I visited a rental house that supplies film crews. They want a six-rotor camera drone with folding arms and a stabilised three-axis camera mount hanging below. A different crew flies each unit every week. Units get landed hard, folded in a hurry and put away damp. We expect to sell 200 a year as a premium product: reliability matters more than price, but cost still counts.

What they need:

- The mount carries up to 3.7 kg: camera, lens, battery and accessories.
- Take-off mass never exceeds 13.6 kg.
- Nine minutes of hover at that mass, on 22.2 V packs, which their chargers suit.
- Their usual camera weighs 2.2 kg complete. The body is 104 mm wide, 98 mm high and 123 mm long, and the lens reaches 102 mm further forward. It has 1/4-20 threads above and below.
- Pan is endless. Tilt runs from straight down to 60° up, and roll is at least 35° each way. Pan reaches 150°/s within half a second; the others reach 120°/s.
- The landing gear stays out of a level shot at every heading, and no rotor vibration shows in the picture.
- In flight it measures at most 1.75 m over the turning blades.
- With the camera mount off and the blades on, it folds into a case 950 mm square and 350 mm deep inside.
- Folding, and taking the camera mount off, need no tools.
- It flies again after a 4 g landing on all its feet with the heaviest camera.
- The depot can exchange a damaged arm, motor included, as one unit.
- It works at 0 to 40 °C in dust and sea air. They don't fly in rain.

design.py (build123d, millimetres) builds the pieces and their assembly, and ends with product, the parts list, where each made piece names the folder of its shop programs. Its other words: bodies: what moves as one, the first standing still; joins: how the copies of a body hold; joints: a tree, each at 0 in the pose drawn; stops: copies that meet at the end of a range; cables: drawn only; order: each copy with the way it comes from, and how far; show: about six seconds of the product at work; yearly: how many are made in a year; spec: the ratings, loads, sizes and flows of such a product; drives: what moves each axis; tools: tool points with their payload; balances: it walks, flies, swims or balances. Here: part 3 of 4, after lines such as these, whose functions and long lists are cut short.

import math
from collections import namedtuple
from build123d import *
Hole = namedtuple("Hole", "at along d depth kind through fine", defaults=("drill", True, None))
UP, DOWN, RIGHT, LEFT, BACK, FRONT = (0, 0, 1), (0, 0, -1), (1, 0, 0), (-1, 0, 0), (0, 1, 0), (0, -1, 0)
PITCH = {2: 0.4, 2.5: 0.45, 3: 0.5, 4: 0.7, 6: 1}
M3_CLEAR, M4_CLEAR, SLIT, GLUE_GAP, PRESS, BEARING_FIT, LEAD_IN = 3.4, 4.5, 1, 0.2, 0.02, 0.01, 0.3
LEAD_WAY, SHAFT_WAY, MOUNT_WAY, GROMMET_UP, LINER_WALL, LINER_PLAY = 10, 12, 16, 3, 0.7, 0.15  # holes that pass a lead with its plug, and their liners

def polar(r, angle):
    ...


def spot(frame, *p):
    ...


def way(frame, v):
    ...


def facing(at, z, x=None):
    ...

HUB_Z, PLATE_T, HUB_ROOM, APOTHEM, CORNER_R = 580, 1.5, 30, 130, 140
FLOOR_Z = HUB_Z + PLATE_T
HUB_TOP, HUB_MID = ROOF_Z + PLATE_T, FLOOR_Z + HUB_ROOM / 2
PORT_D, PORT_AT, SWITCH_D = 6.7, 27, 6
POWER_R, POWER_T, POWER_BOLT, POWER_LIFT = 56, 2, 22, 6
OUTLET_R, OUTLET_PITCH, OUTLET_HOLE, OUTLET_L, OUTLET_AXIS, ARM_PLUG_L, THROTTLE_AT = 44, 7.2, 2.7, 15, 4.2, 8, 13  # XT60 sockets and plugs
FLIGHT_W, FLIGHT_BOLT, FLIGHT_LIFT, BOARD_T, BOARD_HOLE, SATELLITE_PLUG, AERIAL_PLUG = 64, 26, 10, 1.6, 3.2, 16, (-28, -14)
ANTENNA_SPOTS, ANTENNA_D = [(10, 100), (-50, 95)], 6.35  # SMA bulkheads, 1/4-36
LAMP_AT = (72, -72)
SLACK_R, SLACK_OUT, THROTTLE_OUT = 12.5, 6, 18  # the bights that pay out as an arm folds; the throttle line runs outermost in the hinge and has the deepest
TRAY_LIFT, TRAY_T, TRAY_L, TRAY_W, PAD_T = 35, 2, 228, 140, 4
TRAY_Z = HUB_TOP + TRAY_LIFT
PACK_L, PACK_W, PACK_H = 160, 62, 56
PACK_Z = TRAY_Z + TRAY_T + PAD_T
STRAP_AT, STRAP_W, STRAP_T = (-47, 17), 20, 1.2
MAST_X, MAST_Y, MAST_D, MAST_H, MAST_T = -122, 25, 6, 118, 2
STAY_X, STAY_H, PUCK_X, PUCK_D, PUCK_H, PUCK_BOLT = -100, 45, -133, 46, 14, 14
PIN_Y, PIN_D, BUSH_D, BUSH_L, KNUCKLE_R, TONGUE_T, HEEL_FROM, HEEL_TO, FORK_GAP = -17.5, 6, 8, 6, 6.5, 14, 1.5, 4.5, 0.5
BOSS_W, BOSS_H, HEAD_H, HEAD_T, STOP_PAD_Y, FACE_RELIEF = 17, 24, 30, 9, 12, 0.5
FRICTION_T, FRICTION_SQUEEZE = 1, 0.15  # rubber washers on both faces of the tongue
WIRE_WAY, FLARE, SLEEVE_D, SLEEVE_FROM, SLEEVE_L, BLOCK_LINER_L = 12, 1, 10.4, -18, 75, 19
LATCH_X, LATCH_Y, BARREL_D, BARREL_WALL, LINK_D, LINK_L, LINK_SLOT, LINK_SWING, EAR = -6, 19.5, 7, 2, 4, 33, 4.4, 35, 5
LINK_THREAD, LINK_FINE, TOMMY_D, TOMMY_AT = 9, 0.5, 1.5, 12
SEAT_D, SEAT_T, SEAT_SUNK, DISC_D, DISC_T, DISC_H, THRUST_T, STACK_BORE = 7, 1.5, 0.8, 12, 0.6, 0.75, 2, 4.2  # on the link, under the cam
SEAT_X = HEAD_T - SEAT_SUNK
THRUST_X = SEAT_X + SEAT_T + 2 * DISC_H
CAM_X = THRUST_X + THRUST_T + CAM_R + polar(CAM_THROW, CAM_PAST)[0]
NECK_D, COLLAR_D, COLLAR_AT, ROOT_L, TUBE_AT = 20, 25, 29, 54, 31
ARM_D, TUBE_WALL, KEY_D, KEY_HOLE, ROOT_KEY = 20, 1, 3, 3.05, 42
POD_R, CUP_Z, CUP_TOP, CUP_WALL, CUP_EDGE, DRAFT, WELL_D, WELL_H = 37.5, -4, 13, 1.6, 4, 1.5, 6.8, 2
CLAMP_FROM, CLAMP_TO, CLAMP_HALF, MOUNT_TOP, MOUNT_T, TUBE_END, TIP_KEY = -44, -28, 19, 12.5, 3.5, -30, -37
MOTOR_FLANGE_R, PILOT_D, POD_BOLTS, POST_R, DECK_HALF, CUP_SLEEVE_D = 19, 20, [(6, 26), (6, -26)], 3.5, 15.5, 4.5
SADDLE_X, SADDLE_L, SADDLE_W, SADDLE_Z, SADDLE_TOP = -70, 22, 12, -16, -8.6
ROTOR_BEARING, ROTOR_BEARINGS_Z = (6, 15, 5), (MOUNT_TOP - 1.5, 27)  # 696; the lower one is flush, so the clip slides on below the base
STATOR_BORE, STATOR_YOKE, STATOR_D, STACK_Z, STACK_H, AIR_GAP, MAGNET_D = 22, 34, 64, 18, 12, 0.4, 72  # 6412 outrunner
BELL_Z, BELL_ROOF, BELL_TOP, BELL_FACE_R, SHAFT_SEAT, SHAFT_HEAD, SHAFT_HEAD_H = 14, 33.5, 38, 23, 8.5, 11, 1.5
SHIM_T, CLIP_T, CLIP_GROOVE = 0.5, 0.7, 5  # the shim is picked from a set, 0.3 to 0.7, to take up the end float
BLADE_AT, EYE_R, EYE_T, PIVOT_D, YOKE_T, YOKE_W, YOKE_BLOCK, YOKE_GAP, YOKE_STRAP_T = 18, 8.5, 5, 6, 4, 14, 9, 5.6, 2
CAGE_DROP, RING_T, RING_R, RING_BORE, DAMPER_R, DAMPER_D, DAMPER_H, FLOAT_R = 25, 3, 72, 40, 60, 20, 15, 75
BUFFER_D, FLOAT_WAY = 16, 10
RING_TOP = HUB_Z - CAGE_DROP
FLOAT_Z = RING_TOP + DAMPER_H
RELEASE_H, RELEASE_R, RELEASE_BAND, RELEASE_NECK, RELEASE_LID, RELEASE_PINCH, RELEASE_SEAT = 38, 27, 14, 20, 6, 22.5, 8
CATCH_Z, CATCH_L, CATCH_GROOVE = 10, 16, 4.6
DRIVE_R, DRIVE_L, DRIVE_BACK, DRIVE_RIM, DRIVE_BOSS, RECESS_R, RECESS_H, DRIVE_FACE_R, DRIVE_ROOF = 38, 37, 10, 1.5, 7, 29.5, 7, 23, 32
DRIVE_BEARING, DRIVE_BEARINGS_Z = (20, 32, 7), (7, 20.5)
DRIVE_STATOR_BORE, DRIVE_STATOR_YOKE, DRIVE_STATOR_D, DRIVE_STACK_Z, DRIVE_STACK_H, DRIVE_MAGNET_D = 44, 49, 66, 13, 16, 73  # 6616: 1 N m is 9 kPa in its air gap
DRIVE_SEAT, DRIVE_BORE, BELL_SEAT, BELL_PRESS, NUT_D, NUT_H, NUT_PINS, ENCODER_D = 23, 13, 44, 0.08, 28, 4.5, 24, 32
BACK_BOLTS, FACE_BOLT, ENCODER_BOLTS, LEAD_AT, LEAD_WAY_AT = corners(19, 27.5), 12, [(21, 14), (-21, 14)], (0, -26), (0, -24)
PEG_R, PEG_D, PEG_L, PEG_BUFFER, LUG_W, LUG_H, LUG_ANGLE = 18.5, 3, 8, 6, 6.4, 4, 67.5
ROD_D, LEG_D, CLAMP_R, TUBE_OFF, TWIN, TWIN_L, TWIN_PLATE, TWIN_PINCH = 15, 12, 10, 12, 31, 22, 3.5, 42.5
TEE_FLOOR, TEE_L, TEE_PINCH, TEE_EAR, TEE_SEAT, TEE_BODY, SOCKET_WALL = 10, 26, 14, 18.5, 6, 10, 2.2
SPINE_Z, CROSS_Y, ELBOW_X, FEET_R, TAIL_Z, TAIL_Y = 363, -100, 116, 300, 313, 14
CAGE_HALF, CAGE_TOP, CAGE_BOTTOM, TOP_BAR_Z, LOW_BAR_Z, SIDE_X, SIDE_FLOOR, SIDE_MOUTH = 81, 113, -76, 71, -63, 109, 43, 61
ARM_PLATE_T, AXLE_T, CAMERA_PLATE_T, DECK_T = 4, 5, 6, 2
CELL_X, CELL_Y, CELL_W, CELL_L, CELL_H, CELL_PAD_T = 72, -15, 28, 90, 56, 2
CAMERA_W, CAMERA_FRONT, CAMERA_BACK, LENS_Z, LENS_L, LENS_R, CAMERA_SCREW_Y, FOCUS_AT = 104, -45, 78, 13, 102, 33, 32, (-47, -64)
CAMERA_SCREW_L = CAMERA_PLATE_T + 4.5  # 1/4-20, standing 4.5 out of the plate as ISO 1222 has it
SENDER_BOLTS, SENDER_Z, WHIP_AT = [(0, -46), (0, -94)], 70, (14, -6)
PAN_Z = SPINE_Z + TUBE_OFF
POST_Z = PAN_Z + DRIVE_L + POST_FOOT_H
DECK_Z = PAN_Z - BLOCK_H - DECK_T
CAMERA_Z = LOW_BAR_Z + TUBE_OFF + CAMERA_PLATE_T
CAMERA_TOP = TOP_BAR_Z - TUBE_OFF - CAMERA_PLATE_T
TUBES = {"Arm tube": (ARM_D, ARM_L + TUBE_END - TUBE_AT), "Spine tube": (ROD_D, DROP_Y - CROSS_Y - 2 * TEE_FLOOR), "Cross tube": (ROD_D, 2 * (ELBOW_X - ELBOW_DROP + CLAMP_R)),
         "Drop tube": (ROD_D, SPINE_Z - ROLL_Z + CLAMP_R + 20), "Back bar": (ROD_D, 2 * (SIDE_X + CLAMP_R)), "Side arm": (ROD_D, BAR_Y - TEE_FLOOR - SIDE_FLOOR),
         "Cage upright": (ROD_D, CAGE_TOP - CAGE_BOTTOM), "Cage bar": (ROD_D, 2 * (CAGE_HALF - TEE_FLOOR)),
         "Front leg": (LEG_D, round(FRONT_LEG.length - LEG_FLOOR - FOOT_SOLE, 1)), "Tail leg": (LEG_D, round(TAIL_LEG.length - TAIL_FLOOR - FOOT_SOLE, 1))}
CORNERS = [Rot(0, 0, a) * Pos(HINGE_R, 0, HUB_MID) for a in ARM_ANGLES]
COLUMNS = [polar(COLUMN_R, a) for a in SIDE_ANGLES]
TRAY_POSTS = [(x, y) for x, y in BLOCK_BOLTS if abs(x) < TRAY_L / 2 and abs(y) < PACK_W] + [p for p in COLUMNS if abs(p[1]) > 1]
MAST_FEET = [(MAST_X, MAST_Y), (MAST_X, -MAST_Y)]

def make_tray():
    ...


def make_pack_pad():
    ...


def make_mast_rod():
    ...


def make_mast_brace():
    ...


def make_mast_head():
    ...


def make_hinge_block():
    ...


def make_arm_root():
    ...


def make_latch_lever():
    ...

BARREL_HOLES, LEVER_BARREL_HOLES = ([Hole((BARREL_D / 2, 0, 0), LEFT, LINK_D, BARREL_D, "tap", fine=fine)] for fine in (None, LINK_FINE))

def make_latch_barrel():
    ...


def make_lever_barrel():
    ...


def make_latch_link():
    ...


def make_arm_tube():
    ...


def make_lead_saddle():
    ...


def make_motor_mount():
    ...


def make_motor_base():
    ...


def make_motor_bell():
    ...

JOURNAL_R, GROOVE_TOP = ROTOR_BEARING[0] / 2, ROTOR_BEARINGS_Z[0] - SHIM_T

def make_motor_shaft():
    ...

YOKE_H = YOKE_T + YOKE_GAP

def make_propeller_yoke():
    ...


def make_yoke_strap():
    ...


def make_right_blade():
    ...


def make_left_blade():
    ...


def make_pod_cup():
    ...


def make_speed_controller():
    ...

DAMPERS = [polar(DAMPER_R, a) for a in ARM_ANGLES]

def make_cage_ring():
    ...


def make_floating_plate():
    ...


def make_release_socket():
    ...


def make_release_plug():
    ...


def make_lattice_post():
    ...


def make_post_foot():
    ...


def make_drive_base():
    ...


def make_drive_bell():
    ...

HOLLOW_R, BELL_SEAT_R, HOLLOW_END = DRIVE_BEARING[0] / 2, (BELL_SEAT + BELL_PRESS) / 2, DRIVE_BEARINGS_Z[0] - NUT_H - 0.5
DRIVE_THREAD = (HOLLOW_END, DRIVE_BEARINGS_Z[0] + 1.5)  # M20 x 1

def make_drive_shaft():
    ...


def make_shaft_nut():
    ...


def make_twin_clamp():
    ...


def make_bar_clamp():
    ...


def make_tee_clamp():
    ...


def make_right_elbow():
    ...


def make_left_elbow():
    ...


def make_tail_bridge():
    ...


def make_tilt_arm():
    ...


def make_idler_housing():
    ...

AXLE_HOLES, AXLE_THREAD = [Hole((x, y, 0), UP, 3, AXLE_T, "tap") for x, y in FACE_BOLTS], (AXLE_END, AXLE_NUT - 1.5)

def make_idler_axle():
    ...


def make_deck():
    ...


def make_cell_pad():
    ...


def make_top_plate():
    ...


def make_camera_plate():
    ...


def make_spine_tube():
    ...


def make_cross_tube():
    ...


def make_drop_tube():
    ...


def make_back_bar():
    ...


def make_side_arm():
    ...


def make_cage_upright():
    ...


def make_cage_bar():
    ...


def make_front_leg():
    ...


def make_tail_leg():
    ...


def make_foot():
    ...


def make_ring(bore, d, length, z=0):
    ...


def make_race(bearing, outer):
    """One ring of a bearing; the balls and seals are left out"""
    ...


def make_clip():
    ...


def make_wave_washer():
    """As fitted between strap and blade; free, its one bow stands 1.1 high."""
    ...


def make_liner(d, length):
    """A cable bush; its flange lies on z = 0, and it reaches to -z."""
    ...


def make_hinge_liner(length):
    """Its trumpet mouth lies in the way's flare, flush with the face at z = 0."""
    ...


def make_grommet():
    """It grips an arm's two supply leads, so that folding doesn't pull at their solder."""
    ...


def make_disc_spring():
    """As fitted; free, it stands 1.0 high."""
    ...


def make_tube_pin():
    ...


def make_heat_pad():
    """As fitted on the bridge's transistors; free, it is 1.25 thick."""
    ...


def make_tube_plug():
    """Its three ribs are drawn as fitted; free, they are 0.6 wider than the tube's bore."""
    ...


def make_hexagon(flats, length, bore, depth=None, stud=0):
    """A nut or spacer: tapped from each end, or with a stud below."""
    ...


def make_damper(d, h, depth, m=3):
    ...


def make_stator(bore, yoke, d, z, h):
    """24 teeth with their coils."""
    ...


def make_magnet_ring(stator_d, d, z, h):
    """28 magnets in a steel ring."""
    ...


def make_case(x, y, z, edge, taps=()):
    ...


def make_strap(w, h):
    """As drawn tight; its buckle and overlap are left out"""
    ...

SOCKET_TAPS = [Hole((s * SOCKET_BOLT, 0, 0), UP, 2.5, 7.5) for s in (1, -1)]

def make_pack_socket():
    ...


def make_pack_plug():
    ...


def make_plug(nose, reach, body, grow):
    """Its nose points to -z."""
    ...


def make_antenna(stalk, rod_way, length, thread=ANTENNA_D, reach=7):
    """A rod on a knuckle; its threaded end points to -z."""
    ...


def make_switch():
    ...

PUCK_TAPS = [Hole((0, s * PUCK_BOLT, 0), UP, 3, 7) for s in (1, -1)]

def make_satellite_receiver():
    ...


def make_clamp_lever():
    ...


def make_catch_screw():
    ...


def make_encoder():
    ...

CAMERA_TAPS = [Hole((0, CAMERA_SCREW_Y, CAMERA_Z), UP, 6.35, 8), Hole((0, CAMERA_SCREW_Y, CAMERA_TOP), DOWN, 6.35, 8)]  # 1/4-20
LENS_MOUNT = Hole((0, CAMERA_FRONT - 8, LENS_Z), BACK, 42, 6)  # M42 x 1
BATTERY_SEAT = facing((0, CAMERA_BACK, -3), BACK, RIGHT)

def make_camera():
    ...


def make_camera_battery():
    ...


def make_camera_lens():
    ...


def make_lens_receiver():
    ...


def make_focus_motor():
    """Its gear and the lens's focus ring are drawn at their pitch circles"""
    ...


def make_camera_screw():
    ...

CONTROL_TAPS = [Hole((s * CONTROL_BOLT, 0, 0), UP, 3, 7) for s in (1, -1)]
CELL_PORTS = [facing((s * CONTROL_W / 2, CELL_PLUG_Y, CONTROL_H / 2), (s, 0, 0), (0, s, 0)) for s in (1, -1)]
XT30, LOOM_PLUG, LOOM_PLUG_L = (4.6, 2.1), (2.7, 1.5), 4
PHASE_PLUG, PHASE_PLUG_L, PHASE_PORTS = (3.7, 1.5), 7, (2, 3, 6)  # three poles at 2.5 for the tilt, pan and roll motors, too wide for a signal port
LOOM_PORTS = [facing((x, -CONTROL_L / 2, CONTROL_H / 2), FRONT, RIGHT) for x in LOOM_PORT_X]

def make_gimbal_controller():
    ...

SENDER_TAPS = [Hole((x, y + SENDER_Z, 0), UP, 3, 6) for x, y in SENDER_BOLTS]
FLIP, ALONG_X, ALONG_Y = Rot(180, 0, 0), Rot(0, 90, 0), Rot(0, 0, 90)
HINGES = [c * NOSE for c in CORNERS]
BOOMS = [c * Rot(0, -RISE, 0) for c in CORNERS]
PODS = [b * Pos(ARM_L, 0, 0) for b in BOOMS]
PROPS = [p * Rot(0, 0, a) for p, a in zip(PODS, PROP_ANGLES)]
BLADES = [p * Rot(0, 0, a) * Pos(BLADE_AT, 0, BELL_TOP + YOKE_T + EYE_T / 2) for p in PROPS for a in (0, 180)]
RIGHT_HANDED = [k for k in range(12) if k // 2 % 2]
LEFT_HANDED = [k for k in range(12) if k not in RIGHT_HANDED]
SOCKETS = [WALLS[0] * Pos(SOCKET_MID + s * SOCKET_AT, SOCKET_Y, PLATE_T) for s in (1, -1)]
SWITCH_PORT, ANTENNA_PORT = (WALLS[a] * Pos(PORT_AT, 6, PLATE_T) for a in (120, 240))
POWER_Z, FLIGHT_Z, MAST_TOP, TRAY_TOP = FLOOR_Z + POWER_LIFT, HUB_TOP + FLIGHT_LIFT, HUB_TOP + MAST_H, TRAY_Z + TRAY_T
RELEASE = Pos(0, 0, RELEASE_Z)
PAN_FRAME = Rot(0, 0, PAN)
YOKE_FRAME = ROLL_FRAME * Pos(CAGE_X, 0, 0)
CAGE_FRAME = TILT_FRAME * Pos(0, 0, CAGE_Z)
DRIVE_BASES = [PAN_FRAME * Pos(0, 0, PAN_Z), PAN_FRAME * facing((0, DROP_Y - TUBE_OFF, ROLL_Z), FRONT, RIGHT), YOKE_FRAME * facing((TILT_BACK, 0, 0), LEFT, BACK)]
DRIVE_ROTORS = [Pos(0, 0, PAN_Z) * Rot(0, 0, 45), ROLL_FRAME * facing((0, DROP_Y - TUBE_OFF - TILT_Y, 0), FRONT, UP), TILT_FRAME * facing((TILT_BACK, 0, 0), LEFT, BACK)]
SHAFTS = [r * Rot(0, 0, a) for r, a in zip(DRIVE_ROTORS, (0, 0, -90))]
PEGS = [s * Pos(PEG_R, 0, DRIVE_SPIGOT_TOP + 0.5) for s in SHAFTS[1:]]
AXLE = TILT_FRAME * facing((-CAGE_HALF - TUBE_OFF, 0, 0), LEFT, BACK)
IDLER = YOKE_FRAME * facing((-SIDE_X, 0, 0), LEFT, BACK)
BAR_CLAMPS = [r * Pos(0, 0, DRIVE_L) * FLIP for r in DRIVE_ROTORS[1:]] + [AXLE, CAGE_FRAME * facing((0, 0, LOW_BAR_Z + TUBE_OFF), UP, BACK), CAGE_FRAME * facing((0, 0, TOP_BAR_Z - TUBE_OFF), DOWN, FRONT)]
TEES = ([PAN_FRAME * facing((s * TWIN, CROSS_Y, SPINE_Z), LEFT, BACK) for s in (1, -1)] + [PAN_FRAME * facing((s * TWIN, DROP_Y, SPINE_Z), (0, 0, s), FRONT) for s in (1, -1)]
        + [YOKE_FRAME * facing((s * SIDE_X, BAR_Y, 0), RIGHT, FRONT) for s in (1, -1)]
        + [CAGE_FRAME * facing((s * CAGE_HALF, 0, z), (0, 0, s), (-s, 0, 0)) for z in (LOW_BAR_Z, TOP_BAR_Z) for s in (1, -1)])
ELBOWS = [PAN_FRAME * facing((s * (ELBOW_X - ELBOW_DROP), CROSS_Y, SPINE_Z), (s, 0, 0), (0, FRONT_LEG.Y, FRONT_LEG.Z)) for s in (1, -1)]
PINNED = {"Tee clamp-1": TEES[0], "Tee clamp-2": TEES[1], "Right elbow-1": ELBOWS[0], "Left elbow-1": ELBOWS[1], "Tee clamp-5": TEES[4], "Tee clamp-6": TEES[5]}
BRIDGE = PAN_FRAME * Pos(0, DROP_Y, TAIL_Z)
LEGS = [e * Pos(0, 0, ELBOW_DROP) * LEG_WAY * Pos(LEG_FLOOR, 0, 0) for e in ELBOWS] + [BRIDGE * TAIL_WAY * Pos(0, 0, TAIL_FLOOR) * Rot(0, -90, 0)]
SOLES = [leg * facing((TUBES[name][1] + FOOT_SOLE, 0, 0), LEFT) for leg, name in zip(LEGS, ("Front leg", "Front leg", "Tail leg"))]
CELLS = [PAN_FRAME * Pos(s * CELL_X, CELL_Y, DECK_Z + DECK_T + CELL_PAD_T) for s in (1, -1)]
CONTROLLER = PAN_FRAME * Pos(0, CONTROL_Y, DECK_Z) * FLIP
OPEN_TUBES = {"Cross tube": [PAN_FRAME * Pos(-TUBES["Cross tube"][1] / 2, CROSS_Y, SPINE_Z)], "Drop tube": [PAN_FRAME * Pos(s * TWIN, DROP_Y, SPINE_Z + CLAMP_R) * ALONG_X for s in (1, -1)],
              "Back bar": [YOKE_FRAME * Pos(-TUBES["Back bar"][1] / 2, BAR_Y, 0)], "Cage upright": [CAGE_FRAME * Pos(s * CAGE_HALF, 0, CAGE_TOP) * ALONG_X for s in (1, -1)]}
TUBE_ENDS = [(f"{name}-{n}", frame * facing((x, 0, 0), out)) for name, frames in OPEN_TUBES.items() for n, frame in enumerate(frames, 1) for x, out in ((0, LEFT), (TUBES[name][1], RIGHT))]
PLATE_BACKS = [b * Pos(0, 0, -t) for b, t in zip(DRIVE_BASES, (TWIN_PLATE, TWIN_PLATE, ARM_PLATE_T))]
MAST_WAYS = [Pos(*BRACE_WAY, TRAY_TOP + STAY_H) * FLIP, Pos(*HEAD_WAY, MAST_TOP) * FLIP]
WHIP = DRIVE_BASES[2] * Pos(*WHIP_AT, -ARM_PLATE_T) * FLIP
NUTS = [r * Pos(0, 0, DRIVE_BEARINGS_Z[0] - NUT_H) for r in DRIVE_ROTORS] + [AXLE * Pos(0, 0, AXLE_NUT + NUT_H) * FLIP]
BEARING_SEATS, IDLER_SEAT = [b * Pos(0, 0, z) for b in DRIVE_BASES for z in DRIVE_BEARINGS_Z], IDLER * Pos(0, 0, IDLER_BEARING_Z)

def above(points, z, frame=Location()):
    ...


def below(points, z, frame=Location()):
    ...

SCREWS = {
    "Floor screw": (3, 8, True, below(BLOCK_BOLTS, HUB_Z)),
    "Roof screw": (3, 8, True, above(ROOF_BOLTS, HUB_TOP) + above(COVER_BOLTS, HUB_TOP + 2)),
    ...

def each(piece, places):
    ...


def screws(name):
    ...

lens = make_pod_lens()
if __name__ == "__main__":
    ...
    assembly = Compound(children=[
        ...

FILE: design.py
        Pos(*ANTENNA_SPOTS[0], HUB_Z) * FLIP * make_antenna(16, UP, 86),  # Straight antenna-1
        Pos(*ANTENNA_SPOTS[1], HUB_Z) * FLIP * make_antenna(8, (-0.62, 0, 0.78), 50),  # Slanted antenna-1
        ANTENNA_PORT * make_antenna(6, FRONT, 68),  # Side antenna-1
        *each(make_hexagon(8, 2, ANTENNA_D), above(ANTENNA_SPOTS, FLOOR_Z) + below([(0, 0)], -PLATE_T, ANTENNA_PORT)),  # Antenna nut
        SWITCH_PORT * Pos(0, 0, -PLATE_T) * FLIP * make_hexagon(10, 3, SWITCH_D),  # Switch nut-1
        SWITCH_PORT * make_switch(),  # Arming switch-1
        Pos(*LAMP_AT, HUB_Z) * FLIP * make_case(20, 12, 8, 2.5),  # Status lamp-1
        Pos(*LAMP_AT, FLOOR_Z) * make_liner(LEAD_WAY, PLATE_T),  # Lamp bush-1
        *each(make_pack_socket(), SOCKETS),  # Pack socket
        *each(make_pack_plug(), SOCKETS),  # Pack plug
        *each(make_hexagon(5.5, TRAY_LIFT, 3, 8, stud=7), above(TRAY_POSTS, HUB_TOP)),  # Tray spacer
        Pos(0, 0, TRAY_Z) * make_tray(),  # Tray-1
        Pos(0, 0, TRAY_TOP) * make_pack_pad(),  # Pack pad-1
        *each(make_case(PACK_L, PACK_W, PACK_H, 3), above([(0, PACK_W / 2), (0, -PACK_W / 2)], PACK_Z)),  # Flight pack
        *each(make_strap(2 * PACK_W, PACK_Z + PACK_H - TRAY_Z), above([(x, 0) for x in STRAP_AT], (TRAY_Z + PACK_Z + PACK_H) / 2)),  # Pack strap
        *each(make_mast_rod(), above(MAST_FEET, HUB_TOP)),  # Mast rod
        Pos(STAY_X, 0, TRAY_TOP) * make_hexagon(5.5, STAY_H, 3, 8),  # Mast stay-1
        Pos(0, 0, TRAY_TOP + STAY_H) * make_mast_brace(),  # Mast brace-1
        Pos(0, 0, MAST_TOP) * make_mast_head(),  # Mast head-1
        Pos(PUCK_X, 0, MAST_TOP + MAST_T) * make_satellite_receiver(),  # Satellite receiver-1
        *each(make_liner(SHAFT_WAY, MAST_T), MAST_WAYS),  # Mast bush
        *each(make_hinge_block(), CORNERS),  # Hinge block
        *each(make_hinge_liner(BLOCK_LINER_L), [h * facing((-FACE_RELIEF, 0, 0), RIGHT) for h in HINGES]),  # Block liner
        *each(make_hinge_liner(TUBE_AT), [h * facing((0, 0, 0), LEFT) for h in HINGES]),  # Root liner
        *each(make_ring(PIN_D + 0.03, BUSH_D + PRESS, BUSH_L), [h * Pos(0, PIN_Y, z) for h in HINGES for z in (HEAD_H / 2 - BUSH_L, -HEAD_H / 2)]),  # Hinge bush
        *each(make_ring(PIN_D + 0.2, 2 * KNUCKLE_R, FRICTION_T), [h * Pos(0, PIN_Y, z) for h in HINGES for z in (TONGUE_T / 2, -TONGUE_T / 2 - FRICTION_T)]),  # Friction washer
        *each(make_ring(0, PIN_D, HEAD_H), [h * Pos(0, PIN_Y, -HEAD_H / 2) for h in HINGES]),  # Hinge pin
        *each(make_arm_root(), HINGES),  # Arm root
        *each(make_latch_barrel(), [h * Pos(LATCH_X, LATCH_Y, 0) for h in HINGES]),  # Latch barrel
        *each(make_lever_barrel(), [h * Pos(CAM_X, LATCH_Y, 0) for h in HINGES]),  # Lever barrel
        *each(make_latch_link(), [h * Pos((LATCH_X + CAM_X - LINK_L) / 2, LATCH_Y, 0) * ALONG_X for h in HINGES]),  # Latch link
        *each(make_ring(STACK_BORE, SEAT_D, SEAT_T), [h * Pos(SEAT_X, LATCH_Y, 0) * ALONG_X for h in HINGES]),  # Latch seat
        *each(make_disc_spring(), [h * facing((x, LATCH_Y, 0), out) for h in HINGES for x, out in ((SEAT_X + SEAT_T, RIGHT), (THRUST_X, LEFT))]),  # Latch spring
        *each(make_ring(STACK_BORE, DISC_D, THRUST_T), [h * Pos(THRUST_X, LATCH_Y, 0) * ALONG_X for h in HINGES]),  # Cam washer
        *each(make_latch_lever(), [h * Pos(CAM_X, LATCH_Y, 0) for h in HINGES]),  # Latch lever
        *each(make_arm_tube(), [b * Pos(TUBE_AT, 0, 0) for b in BOOMS]),  # Arm tube
        *each(make_tube_pin(), [f for h, p in zip(HINGES, PODS) for f in (h * facing((ROOT_KEY, -COLLAR_D / 2, 0), FRONT), p * facing((TIP_KEY, 0, -MOUNT_TOP), DOWN))]),  # Tube pin
        *each(make_lead_saddle(), [p * Pos(SADDLE_X, 0, 0) for p in PODS]),  # Lead saddle
        *each(make_motor_mount(), PODS),  # Motor mount
        *each(make_grommet(), [p * facing((CLAMP_TO, 0, 0), RIGHT, BACK) for p in PODS]),  # Pod grommet
        *each(make_heat_pad(), PODS),  # Thermal pad
        *each(make_motor_base(), PODS),  # Motor base
        *each(make_stator(STATOR_BORE, STATOR_YOKE, STATOR_D, STACK_Z, STACK_H), PODS),  # Motor stator
        *each(make_race(ROTOR_BEARING, True), [p * Pos(0, 0, z) for p in PODS for z in ROTOR_BEARINGS_Z]),  # Motor bearing outer
        *each(make_race(ROTOR_BEARING, False), [p * Pos(0, 0, z) for p in PODS for z in ROTOR_BEARINGS_Z]),  # Motor bearing inner
        *each(make_motor_bell(), PROPS),  # Motor bell
        *each(make_magnet_ring(STATOR_D, MAGNET_D, STACK_Z, STACK_H), PROPS),  # Motor magnets
        *each(make_motor_shaft(), PROPS),  # Motor shaft
        *each(make_ring(ROTOR_BEARING[0] + 0.05, SHAFT_SEAT, SHIM_T), [p * Pos(0, 0, GROOVE_TOP) for p in PROPS]),  # Shaft shim
        *each(make_clip(), [p * Pos(0, 0, GROOVE_TOP - CLIP_T) for p in PROPS]),  # Shaft clip
        *each(make_speed_controller(), PODS),  # Speed controller
        *each(make_pod_cup(), PODS),  # Pod cup
        *each(make_ring(BOARD_HOLE, CUP_SLEEVE_D, -CUP_Z - WELL_H), [s for p in PODS for s in above(POD_BOLTS, CUP_Z + WELL_H, p)]),  # Cup sleeve
        *each(lens, [PODS[0], PODS[5]]),  # Red lens
        *each(lens, PODS[1:5]),  # Clear lens
        *each(make_propeller_yoke(), [p * Pos(0, 0, BELL_TOP) for p in PROPS]),  # Propeller yoke
        *each(make_right_blade(), [BLADES[k] for k in RIGHT_HANDED]),  # Right blade
        *each(make_left_blade(), [BLADES[k] for k in LEFT_HANDED]),  # Left blade
        *each(make_wave_washer(), [b * Pos(0, 0, YOKE_GAP - EYE_T / 2) * FLIP for b in BLADES]),  # Blade washer
        *each(make_yoke_strap(), [p * Pos(0, 0, BELL_TOP + YOKE_H) for p in PROPS]),  # Yoke strap
        *each(make_hexagon(5.5, CAGE_DROP, 3, 8, stud=7), below(COLUMNS, HUB_Z)),  # Cage spacer
        Pos(0, 0, RING_TOP - RING_T) * make_cage_ring(),  # Cage ring-1
        *each(make_damper(DAMPER_D, DAMPER_H, 6, 4), above(DAMPERS, RING_TOP)),  # Damper
        *each(make_ring(6.4, BUFFER_D, HUB_Z - FLOAT_Z - RING_T), above(COLUMNS, FLOAT_Z + RING_T)),  # Landing buffer
        Pos(0, 0, FLOAT_Z) * make_floating_plate(),  # Floating plate-1
        RELEASE * make_release_socket(),  # Release socket-1

        RELEASE * facing((RELEASE_PINCH, -RELEASE_SEAT, RELEASE_BAND / 2), FRONT, RIGHT) * make_clamp_lever(),  # Release lever-1
        RELEASE * facing((0, RELEASE_R, CATCH_Z), BACK) * make_catch_screw(),  # Safety catch-1
        RELEASE * make_release_plug(),  # Release plug-1
        Pos(0, 0, POST_Z) * make_lattice_post(),  # Lattice post-1
        Pos(0, 0, PAN_Z + DRIVE_L) * make_post_foot(),  # Post foot-1
        *each(make_drive_base(), DRIVE_BASES),  # Drive base
        *each(make_stator(DRIVE_STATOR_BORE, DRIVE_STATOR_YOKE, DRIVE_STATOR_D, DRIVE_STACK_Z, DRIVE_STACK_H), DRIVE_BASES),  # Drive stator
        *each(make_encoder(), [b * Pos(0, 0, RECESS_H) for b in DRIVE_BASES]),  # Encoder head
        *each(make_race(DRIVE_BEARING, True), BEARING_SEATS),  # Drive bearing outer
        *each(make_race(DRIVE_BEARING, False), BEARING_SEATS),  # Drive bearing inner
        *each(make_drive_bell(), DRIVE_ROTORS),  # Drive bell
        *each(make_magnet_ring(DRIVE_STATOR_D, DRIVE_MAGNET_D, DRIVE_STACK_Z, DRIVE_STACK_H), DRIVE_ROTORS),  # Drive magnets
        *each(make_drive_shaft(), SHAFTS),  # Drive shaft
        *each(make_ring(0, PEG_D, PEG_L), PEGS),  # Stop peg
        *each(make_ring(PEG_D - 0.1, PEG_BUFFER, LUG_H), PEGS),  # Stop buffer
        *each(make_shaft_nut(), NUTS),  # Shaft nut
        *each(make_ring(NUT_D + 0.1, ENCODER_D, 3, 0.5), NUTS[:3]),  # Encoder ring
        *each(make_twin_clamp(), DRIVE_BASES[:2]),  # Twin clamp
        *each(make_spine_tube(), [PAN_FRAME * Pos(s * TWIN, CROSS_Y + TEE_FLOOR, SPINE_Z) * ALONG_Y for s in (1, -1)]),  # Spine tube
        *each(make_liner(LEAD_WAY, ARM_PLATE_T), [b * Pos(*LEAD_WAY_AT, 0) * FLIP for b in PLATE_BACKS]),  # Lead bush
        *each(make_liner(SHAFT_WAY, ARM_PLATE_T), [b * FLIP for b in PLATE_BACKS[1:]]),  # Loom bush
        *each(make_cross_tube(), OPEN_TUBES["Cross tube"]),  # Cross tube
        *each(make_drop_tube(), OPEN_TUBES["Drop tube"]),  # Drop tube
        *each(make_tube_plug(), [end for _, end in TUBE_ENDS]),  # Tube plug
        *each(make_tee_clamp(), TEES),  # Tee clamp
        ELBOWS[0] * make_right_elbow(),  # Right elbow-1
        ELBOWS[1] * make_left_elbow(),  # Left elbow-1
        *each(make_ring(KEY_D - 1.2, KEY_D, 2 * CLAMP_R), [c * Pos(-CLAMP_R, 0, 0) * ALONG_X for c in PINNED.values()]),  # Clamp pin
        BRIDGE * make_tail_bridge(),  # Tail bridge-1
        *each(make_front_leg(), LEGS[:2]),  # Front leg
        LEGS[2] * make_tail_leg(),  # Tail leg-1
        *each(make_foot(), SOLES),  # Foot
        PAN_FRAME * Pos(0, 0, DECK_Z) * make_deck(),  # Deck-1
        CONTROLLER * make_gimbal_controller(),  # Gimbal controller-1
        *each(make_plug(XT30, 6, 8, 0.6), [CONTROLLER * port for port in CELL_PORTS]),  # Gimbal plug
        *each(make_plug(LOOM_PLUG, LOOM_PLUG_L, LOOM_PLUG_L, 0.5), [CONTROLLER * port for k, port in enumerate(LOOM_PORTS) if k not in PHASE_PORTS]),  # Loom plug
        *each(make_plug(PHASE_PLUG, PHASE_PLUG_L, PHASE_PLUG_L, 0.5), [CONTROLLER * LOOM_PORTS[k] for k in PHASE_PORTS]),  # Phase plug
        *each(make_cell_pad(), [c * Pos(0, 0, -CELL_PAD_T) for c in CELLS]),  # Cell pad
        *each(make_case(CELL_W, CELL_L, CELL_H, 2.5), CELLS),  # Gimbal pack
        *each(make_strap(CELL_W, CELL_H + CELL_PAD_T + DECK_T), [c * Pos(0, 0, (CELL_H - CELL_PAD_T - DECK_T) / 2) * ALONG_Y for c in CELLS]),  # Gimbal strap
        *each(make_bar_clamp(), BAR_CLAMPS),  # Bar clamp
        *each(make_back_bar(), OPEN_TUBES["Back bar"]),  # Back bar
        *each(make_side_arm(), [YOKE_FRAME * Pos(s * SIDE_X, SIDE_FLOOR, 0) * ALONG_Y for s in (1, -1)]),  # Side arm
        DRIVE_BASES[2] * make_tilt_arm(),  # Tilt arm-1
        DRIVE_BASES[2] * Pos(0, -SENDER_Z, 0) * make_case(30, 60, 26, 2, SENDER_TAPS),  # Video transmitter-1
        WHIP * make_antenna(20, (0, 1, -0.08), 85, 4, ARM_PLATE_T),  # Video antenna-1
        IDLER * make_idler_housing(),  # Idler housing-1
        AXLE * make_idler_axle(),  # Idler axle-1
        IDLER_SEAT * make_race(DRIVE_BEARING, True),  # Idler bearing outer-1
        IDLER_SEAT * make_race(DRIVE_BEARING, False),  # Idler bearing inner-1
        *each(make_cage_upright(), OPEN_TUBES["Cage upright"]),  # Cage upright
        *each(make_cage_bar(), [CAGE_FRAME * Pos(TEE_FLOOR - CAGE_HALF, 0, z) for z in (LOW_BAR_Z, TOP_BAR_Z)]),  # Cage bar
        CAGE_FRAME * Pos(0, 0, CAMERA_Z - CAMERA_PLATE_T) * make_camera_plate(),  # Camera plate-1
        CAGE_FRAME * make_camera(),  # Camera-1
        CAGE_FRAME * BATTERY_SEAT * make_camera_battery(),  # Camera battery-1
        CAGE_FRAME * facing((0, CAMERA_FRONT - 8, LENS_Z), FRONT) * make_camera_lens(),  # Camera lens-1
        CAGE_FRAME * Pos(0, 0, CAMERA_TOP) * make_top_plate(),  # Top plate-1
        *each(make_camera_screw(), below([(0, CAMERA_SCREW_Y)], CAMERA_Z - CAMERA_PLATE_T, CAGE_FRAME) + above([(0, CAMERA_SCREW_Y)], CAMERA_TOP + CAMERA_PLATE_T, CAGE_FRAME)),  # Camera screw
        CAGE_FRAME * Pos(*FOCUS_AT, CAMERA_Z) * make_focus_motor(),  # Focus motor-1
        CAGE_FRAME * Pos(0, CAMERA_FRONT + 25, CAMERA_TOP) * make_lens_receiver(),  # Lens receiver-1
        CAGE_FRAME * Pos(-30, 42, CAMERA_Z - CAMERA_PLATE_T) * FLIP * make_case(24, 24, 14, 2),  # Inertial sensor-1
        CAGE_FRAME * Pos(CAGE_HALF, -4, TOP_BAR_Z + CLAMP_R + 2) * make_case(24, 30, CAGE_TOP - TOP_BAR_Z - CLAMP_R - 2, 2, [Hole((0, 4, 0), UP, ROD_D, 30)]),  # Gimbal receiver-1
        *screws("Floor screw"),  # Floor screw
        *screws("Roof screw"),  # Roof screw
        *screws("Power board screw"),  # Power board screw
        *screws("Flight board screw"),  # Flight board screw
        *screws("Socket screw"),  # Socket screw
        *screws("Tray screw"),  # Tray screw
        *screws("Mast screw"),  # Mast screw
        *screws("Mount screw"),  # Mount screw
        *screws("Motor screw"),  # Motor screw
        *screws("Cup screw"),  # Cup screw
        *screws("Blade screw"),  # Blade screw
        *screws("Cage screw"),  # Cage screw
        *screws("Damper screw"),  # Damper screw
        *screws("Release screw"),  # Release screw
        *screws("Post screw"),  # Post screw
        *screws("Post foot screw"),  # Post foot screw
        *screws("Drive screw"),  # Drive screw
        *screws("Encoder screw"),  # Encoder screw
        *screws("Twin clamp screw"),  # Twin clamp screw
        *screws("Bridge screw"),  # Bridge screw
        *screws("Bar clamp screw"),  # Bar clamp screw
        *screws("Pinch screw"),  # Pinch screw
        *screws("Tee screw"),  # Tee screw
        *screws("Controller screw"),  # Controller screw
        *screws("Transmitter screw"),  # Transmitter screw
        *screws("Focus motor screw"),  # Focus motor screw
    ])


# The product
def made(material, finish, *names, folder=None):
    return {n: {"folder": folder or n.lower().replace(" ", "_"), "material": material, "finish": finish} for n in names}


def bought(what, finish, material, grams, threads=(), **more):
    return {"bought": what, "finish": finish, "material": material, "grams": grams, **({"threads": list(threads)} if threads else {}), **more}


def thread(d, start, end, male=False, pitch=None):
    return {"male": male, "d": d, "pitch": pitch or PITCH[d], "from": list(start), "to": list(end)}


def taps(listed):
    return [thread(h.d, h.at, Vector(h.at) + Vector(h.along) * h.depth, pitch=h.fine or PITCH.get(h.d, 1.27)) for h in listed]


def both_ends(length, depth, m=3):
    return [thread(m, (0, 0, 0), (0, 0, depth)), thread(m, (0, 0, length), (0, 0, length - depth))]


def stud_and_hole(length):
    return [thread(3, (0, 0, 0), (0, 0, -7), True), thread(3, (0, 0, length), (0, 0, length - 8))]


BLACK, CARBON, NAVY = "#1b1e2b anodised", "#23252e anodised", "#1c2447 anodised"
SMA_PITCH = 25.4 / 36
ANTENNA_THREAD = [thread(ANTENNA_D, (0, 0, 0), (0, 0, -7), True, SMA_PITCH)]
PIECES = {
    **made("aluminium 7075-T6", CARBON, "Lower plate", "Upper plate", "Tray", "Mast brace", "Mast head", "Cage ring", "Floating plate", "Deck", "Yoke strap", *TUBES),
    **made("aluminium 7075-T6", NAVY, "Side wall", "Ported wall", "Socket wall"),
    **made("aluminium 7075-T6", BLACK, "Propeller yoke", "Drive shaft", "Idler axle", "Shaft nut"),
    **made("aluminium 7075-T6", "#5c1430 anodised", "Latch lever"),
    **made("aluminium 6061-T6", CARBON, "Mast rod", "Lattice post"),
    # What has steel pressed into it is 6061, which doesn't crack under lasting stress in the wet as 7075-T6 does.
    **made("aluminium 6061-T6", NAVY, "Drive bell", "Motor bell"),
    **made("aluminium 6061-T6", BLACK, "Hinge block", "Arm root", "Motor mount", "Motor base", "Release socket", "Release plug", "Post foot", "Drive base", "Twin clamp", "Bar clamp", "Tee clamp", "Right elbow", "Left elbow",
           "Tail bridge", "Tilt arm", "Idler housing", "Camera plate", "Top plate"),
    **made("alloy steel 42CrMo4", "nickel", "Latch barrel", "Lever barrel", "Latch link"),
    **made("stainless steel 420", "stainless steel", "Motor shaft"),
    **made("PBT-GF30", "#24262e plastic", "Right blade", "Left blade"),
    **made("PA6-GF30", "#24262e plastic", "Pod cup", "Lead saddle"),
    **made("PC", "#e0203c plastic", "Red lens", folder="pod_lens"),
    **made("PC", "clear", "Clear lens", folder="pod_lens"),
    **made("PA12", "#20242f plastic", "Avionics cover"),
    **made("rubber EPDM", "black rubber", "Foot", "Pack pad", "Cell pad"),
    **made("FR4", "#14181c plastic", "Power board", "Flight board", "Speed controller"),
    **{name: {"bought": f"{'ISO7380' if button else 'ISO4762'} M{m}x{length}"} for name, (m, length, button, _) in SCREWS.items()},
    "Stop peg": bought(f"hardened dowel pin ISO 8734 {PEG_D} x {PEG_L}", "stainless steel", "stainless steel 420", 0.4),
    "Shaft clip": {"bought": f"DIN6799 {CLIP_GROOVE}"},
    "Switch nut": {"bought": "ISO4035 M6x0.75"},
    "Board nut": {"bought": "ISO10511 M3"},
    **{f"Motor bearing {ring}": bought("ball bearing 696-2RS, 6 x 15 x 5, rubber seals", "steel", "bearing steel 100Cr6", grams) for ring, grams in (("outer", 2.7), ("inner", 1.3))},
    **{f"Idler bearing {ring}": bought("ball bearing 6804-2RS, 20 x 32 x 7, rubber seals", "steel", "bearing steel 100Cr6", grams) for ring, grams in (("outer", 11), ("inner", 7))},
    **{f"Drive bearing {ring}": bought("angular-contact ball bearing 71804-2RS, 20 x 32 x 7, 25 degrees, rubber seals", "steel", "bearing steel 100Cr6", grams) for ring, grams in (("outer", 11), ("inner", 7))},
    "Hinge pin": bought("hardened dowel pin ISO 8734 6 x 30", "stainless steel", "stainless steel 420", 6.6),
    "Hinge bush": bought("steel-backed plain bush 6 x 8 x 6", "bronze", "steel", 1),
    "Friction washer": bought("rubber washer 6.2 x 13 x 1, 70 Shore A", "black rubber", "rubber EPDM", 0.1),
    "Latch seat": bought("hardened washer 4.2 x 7 x 1.5", "stainless steel", "stainless steel 420", 0.3),
    "Latch spring": bought("disc spring 12 x 4.2 x 0.6, free height 1.0, 480 N at 0.75", "stainless steel", "stainless spring steel 301", 0.5, flexible=True),
    "Cam washer": bought("oil-filled bronze thrust washer 4.2 x 12 x 2", "bronze", "sintered bronze", 1.4),
    "Tube pin": bought("flat-headed pin 3 x 3.5", "blackened steel", "stainless steel", 0.3),
    "Clamp pin": bought("spring pin ISO 8752 3 x 20", "stainless steel", "stainless spring steel 301", 0.7),
    "Stop buffer": bought("polyurethane buffer sleeve 3 x 6 x 4", "black rubber", "TPU", 0.1),
    "Cup sleeve": bought("compression limiter 3.2 x 4.5 x 2", "stainless steel", "stainless steel", 0.1),
    "Thermal pad": bought("self-adhesive insulating thermal pad 36 x 6 x 1.25, 6 W/mK", "grey rubber", "silicone", 0.7),
    "Antenna nut": bought("SMA bulkhead nut 1/4-36", "brass", "brass", 0.4, [thread(ANTENNA_D, (0, 0, 0), (0, 0, 2), pitch=SMA_PITCH)]),
    "Blade washer": bought("light single-wave spring washer 6.4 x 12 x 0.25, free height 1.1, 19 N at 0.6", "stainless steel", "stainless spring steel 301", 0.15, flexible=True),
    "Block liner": bought("flared cable bush 12 x 19", "black plastic", "PA6", 0.5),
    "Root liner": bought("flared cable bush 12 x 31", "black plastic", "PA6", 0.8),
    "Pod grommet": bought("cable grommet 16 x 6 for two 4 mm leads", "black rubber", "rubber EPDM", 1.2),
    "Mast bush": bought("cable bush 12 x 2", "black plastic", "PA6", 0.1),
    "Lead bush": bought("cable bush 10 x 4", "black plastic", "PA6", 0.1),
    "Loom bush": bought("cable bush 12 x 4", "black plastic", "PA6", 0.2),
    "Lamp bush": bought("cable bush 10 x 1.5", "black plastic", "PA6", 0.1),
    "Tube plug": bought("ribbed tube end plug 15 x 1", "black plastic", "LDPE", 0.5),
    "Gimbal plug": bought("polarised cable plug XT30", "yellow plastic", "PA6", 1.5),
    "Loom plug": bought("polarised latching cable plug, 1.25 pitch, with crimp contacts, 1 A", "white plastic", "PA6", 0.2),
    "Phase plug": bought("polarised latching cable plug, 3 poles, 2.5 pitch, with crimp contacts, 8 A", "black plastic", "PA6", 0.6),
    "Arm socket": bought("polarised board socket XT60PW, 60 A", "yellow plastic", "PA6", 4),
    "Arm plug": bought("polarised cable plug XT60, 60 A", "yellow plastic", "PA6", 3.5),
    "Shaft shim": bought("shim washer 6 x 8.5 x 0.5", "steel", "steel", 0.1),
    "Hub spacer": bought("hexagon spacer M3 x 30", "#b3202a anodised", "aluminium", 1.8, both_ends(HUB_ROOM, 9)),
    "Mast stay": bought("hexagon spacer M3 x 45", BLACK, "aluminium", 2.8, both_ends(STAY_H, 8)),
    "Board spacer": bought("hexagon spacer M3 x 6", "aluminium", "aluminium", 0.3, [thread(3, (0, 0, 0), (0, 0, POWER_LIFT))]),
    "Tray spacer": bought("hexagon spacer with stud M3 x 35", "aluminium", "aluminium", 2.4, stud_and_hole(TRAY_LIFT)),
    "Cage spacer": bought("hexagon spacer with stud M3 x 25", "aluminium", "aluminium", 1.7, stud_and_hole(CAGE_DROP)),
    "Soft mount": bought("silicone bobbin mount 8 x 10 M3", "#2a49b8 rubber", "silicone", 1, both_ends(FLIGHT_LIFT, 4)),
    "Damper": bought("silicone bobbin mount 20 x 15 M4, 120 N", "black rubber", "silicone", 9, both_ends(DAMPER_H, 6, 4)),
    "Landing buffer": bought("rubber buffer ring 6.4 x 16 x 7, 50 Shore A", "black rubber", "rubber EPDM", 1.4),
    "Motor stator": bought("frameless outrunner motor 6412, 384 rpm/V, 22.2 V 420 W, 950 W peak", "copper", "copper", 122),
    "Motor magnets": bought("frameless outrunner motor 6412, 384 rpm/V, 22.2 V 420 W, 950 W peak", "steel", "steel", 61),
    "Drive stator": bought("frameless gimbal motor 6616, 14.8 V 25 W, 1 N m, 2 N m peak", "copper", "copper", 170),
    "Drive magnets": bought("frameless gimbal motor 6616, 14.8 V 25 W, 1 N m, 2 N m peak", "steel", "steel", 78),
    "Encoder head": bought("magnetic ring encoder 17 bit, 5 V", "green plastic", "FR4", 3),
    "Encoder ring": bought("magnetic ring encoder 17 bit, 5 V", "dark grey plastic", "ferrite", 3),
    "Flight pack": bought("lithium polymer battery 6S 22.2 V 10 Ah 25 C with protection and thermistor", "#2b3573 plastic", "plastic", 1300),
    "Gimbal pack": bought("lithium polymer battery 4S 14.8 V 2.6 Ah with protection and thermistor", "#1f3fb0 plastic", "plastic", 270),
    "Pack strap": bought("hook-and-loop battery strap 20 x 450", "white fabric", "fabric", 9),
    "Gimbal strap": bought("hook-and-loop battery strap 20 x 220", "#1f5566 fabric", "fabric", 4),
    "Pack socket": bought("polarised anti-spark panel socket with 5 mm contacts, 120 A, 150 A peak", "#f26a1b plastic", "PA6", 20, taps(SOCKET_TAPS)),
    "Pack plug": bought("polarised anti-spark cable plug with 5 mm contacts and precharge resistor, 120 A, 150 A peak", "#e0508a plastic", "PA6", 14),
    "Radio receiver": bought("2.4 GHz radio receiver with telemetry, 5 V 0.5 W", "black plastic", "ABS", 16),
    "Satellite receiver": bought("satellite receiver with compass, 5 V 0.4 W", "#3c4048 plastic", "ABS", 28, taps(PUCK_TAPS)),
    "Straight antenna": bought("2.4 GHz rod antenna 100", "#1c2447 plastic", "ABS", 9, ANTENNA_THREAD),
    "Slanted antenna": bought("2.4 GHz rod antenna 60, with knuckle", "#1c2447 plastic", "ABS", 7, ANTENNA_THREAD),
    "Side antenna": bought("telemetry rod antenna 70, right-angled", "#1c2447 plastic", "ABS", 8, ANTENNA_THREAD),
    "Video antenna": bought("5.8 GHz rod antenna 85, right-angled, with M4 stud and lead", "#1c2447 plastic", "ABS", 11, [thread(4, (0, 0, 0), (0, 0, -ARM_PLATE_T), True)]),
    "Arming switch": bought("sealed miniature push button switch M6, 24 V 0.5 A", "#b3202a plastic", "PA6", 4, [thread(SWITCH_D, (0, 0, 0), (0, 0, -7), True, 0.75)]),
    "Status lamp": bought("self-adhesive status LED module 5 V 0.5 W", "#ffb347 plastic", "PC", 3),
    "Release lever": bought("adjustable clamp lever M4 x 16", "black paint", "zinc", 12, [thread(4, (0, 0, 0), (0, 0, -16), True)]),
    "Safety catch": bought("knurled thumb screw DIN 464 M4 x 16", "stainless steel", "stainless steel", 9, [thread(4, (0, 0, 0), (0, 0, -CATCH_L), True)]),
    "Gimbal controller": bought("three-axis brushless gimbal controller with switch and fuse, 14.8 V 3 x 8 A", "#33363f plastic", "ABS", 60, taps(CONTROL_TAPS)),
    "Inertial sensor": bought("self-adhesive gimbal inertial sensor 5 V", "#1c2447 plastic", "ABS", 9),
    "Gimbal receiver": bought("radio receiver with 15 mm rod clamp, 5 V", "#1c2447 plastic", "ABS", 22),
    "Video transmitter": bought("5.8 GHz video transmitter 14.8 V 4 W", "white plastic", "aluminium", 75, taps(SENDER_TAPS)),
    "Camera": bought("cinema camera", "#23252e paint", "aluminium", 1260, taps(CAMERA_TAPS) + [thread(LENS_MOUNT.d, LENS_MOUNT.at, Vector(LENS_MOUNT.at) + (0, LENS_MOUNT.depth, 0), pitch=1)]),
    "Camera lens": bought("cinema lens, M42 mount", "#14161f paint", "aluminium", 440, [thread(LENS_MOUNT.d, (0, 0, 0), (0, 0, 1 - LENS_MOUNT.depth), True, 1)]),
    "Camera battery": bought("hard-case camera battery 14.4 V 50 Wh with protection and thermistor", "black plastic", "plastic", 340),
    "Camera screw": bought("camera screw 1/4-20 x 10.5", "stainless steel", "stainless steel", 10, [thread(6.35, (0, 0, 0), (0, 0, -CAMERA_SCREW_L), True, 1.27)]),
    "Focus motor": bought("lens focus unit 12 V 3 W", "aluminium", "aluminium", 95, taps([Hole((0, 0, 0), UP, 4, 8)])),
    "Lens receiver": bought("lens control receiver, hook-and-loop backed, 12 V", "#1c2447 plastic", "ABS", 45),
}
PIECES["Drive shaft"]["threads"] = [thread(2 * HOLLOW_R, (0, 0, DRIVE_THREAD[0]), (0, 0, DRIVE_THREAD[1]), True, 1)]
PIECES["Idler axle"]["threads"] = [thread(2 * HOLLOW_R, (0, 0, AXLE_THREAD[0]), (0, 0, AXLE_THREAD[1]), True, 1)]
PIECES["Shaft nut"]["threads"] = [thread(2 * HOLLOW_R, (0, 0, 0), (0, 0, NUT_H), pitch=1)]
PIECES["Latch link"]["threads"] = [thread(LINK_D, (0, 0, 0), (0, 0, LINK_THREAD), True), thread(LINK_D, (0, 0, LINK_L), (0, 0, LINK_L - LINK_THREAD), True, LINK_FINE)]
PIECES["Latch barrel"]["threads"], PIECES["Lever barrel"]["threads"] = taps(BARREL_HOLES), taps(LEVER_BARREL_HOLES)


def the(name, *numbers):
    return [f"{name}-{n}" for n in numbers or (1,)]


def batch(name, k, size):
    """The k-th lot of so many copies, from 0."""
    return the(name, *range(k * size + 1, (k + 1) * size + 1))


def ones(k, *names):
    return [f"{name}-{k + 1}" for name in names]


def put(copies, direction=None, travel=40, frame=Location(), **more):
    return {"put": list(copies), **({"from": way(frame, direction), "travel": travel} if direction else {}), **more}


def drive_in(name, *numbers):
    """Screws go in along their own axes; those that point the same way, in one step."""
    _, length, _, places = SCREWS[name]
    steps = {}
    for n in numbers or range(1, len(places) + 1):
        steps.setdefault(tuple(round(v, 4) + 0 for v in way(places[n - 1], UP)), []).append(n)
    return [put(the(name, *ns), UP, length + 2, places[ns[0] - 1]) for ns in steps.values()]


def lot(k, size):
    return range(k * size + 1, (k + 1) * size + 1)


def group(name, *steps):
    return {"group": name, "steps": list(steps)}


def hinge(name, on, moves, frame, at, axis, span=None, **more):
    return {"name": name, "type": "hinge", "on": on, "moves": moves, "at": spot(frame, *at), "axis": way(frame, axis), **({"range": span} if span else {}), **more}


def lead(d, finish, *runs):
    """A cable through runs of (body, frame, points)."""
    stations = [(body, Vector(spot(frame, *p))) for body, frame, points in runs for p in points]
    chords = [(b[1] - a[1]).normalized() for a, b in zip(stations, stations[1:])]
    inner = [(a + b).normalized() for a, b in zip(chords, chords[1:])]
    first, last = (2 * chords[k].dot(inner[k]) * chords[k] - inner[k] if inner else chords[k] for k in (0, -1))
    ways = [first, *inner, last]
    return {"d": d, "finish": finish, "through": [[body, tuple(p), tuple(w)] for (body, p), w in zip(stations, ways)]}


def bight(side, start, z0, z, out=SLACK_OUT):
    """From a plug, start beside its middle and at height z0: a quarter turn aside, a half turn and a quarter turn back. The leads lie one above the other."""
    x = OUTLET_R + OUTLET_L + ARM_PLUG_L
    turns = ((x, SLACK_R + side * start, (-90, -67, -45, -22)), (x + 2 * SLACK_R, SLACK_R + out, (180, 150, 120, 90, 60, 30, 0)), (x + 4 * SLACK_R, SLACK_R, (202, 225, 247, 270)))
    plan = [(cx + polar(SLACK_R, t)[0], side * (cy + polar(SLACK_R, t)[1])) for cx, cy, angles in turns for t in angles]
    return [(*p, z0 + (z - z0) * min(k / 3, 1) ** 1.5) for k, p in enumerate(plan)]


BLADE_NAMES = {k: f"{name}-{n + 1}" for name, ks in (("Right blade", RIGHT_HANDED), ("Left blade", LEFT_HANDED)) for n, k in enumerate(ks)}
LENS_NAMES = ["Red lens-1", *the("Clear lens", 1, 2, 3, 4), "Red lens-2"]
RED, DARK, WORLD = "#e0405e rubber", "black rubber", Location()
bodies, joins, joints, stops, drives, cables, arm_steps, propeller_steps = {"airframe": []}, [], [], [], [], [], [], []
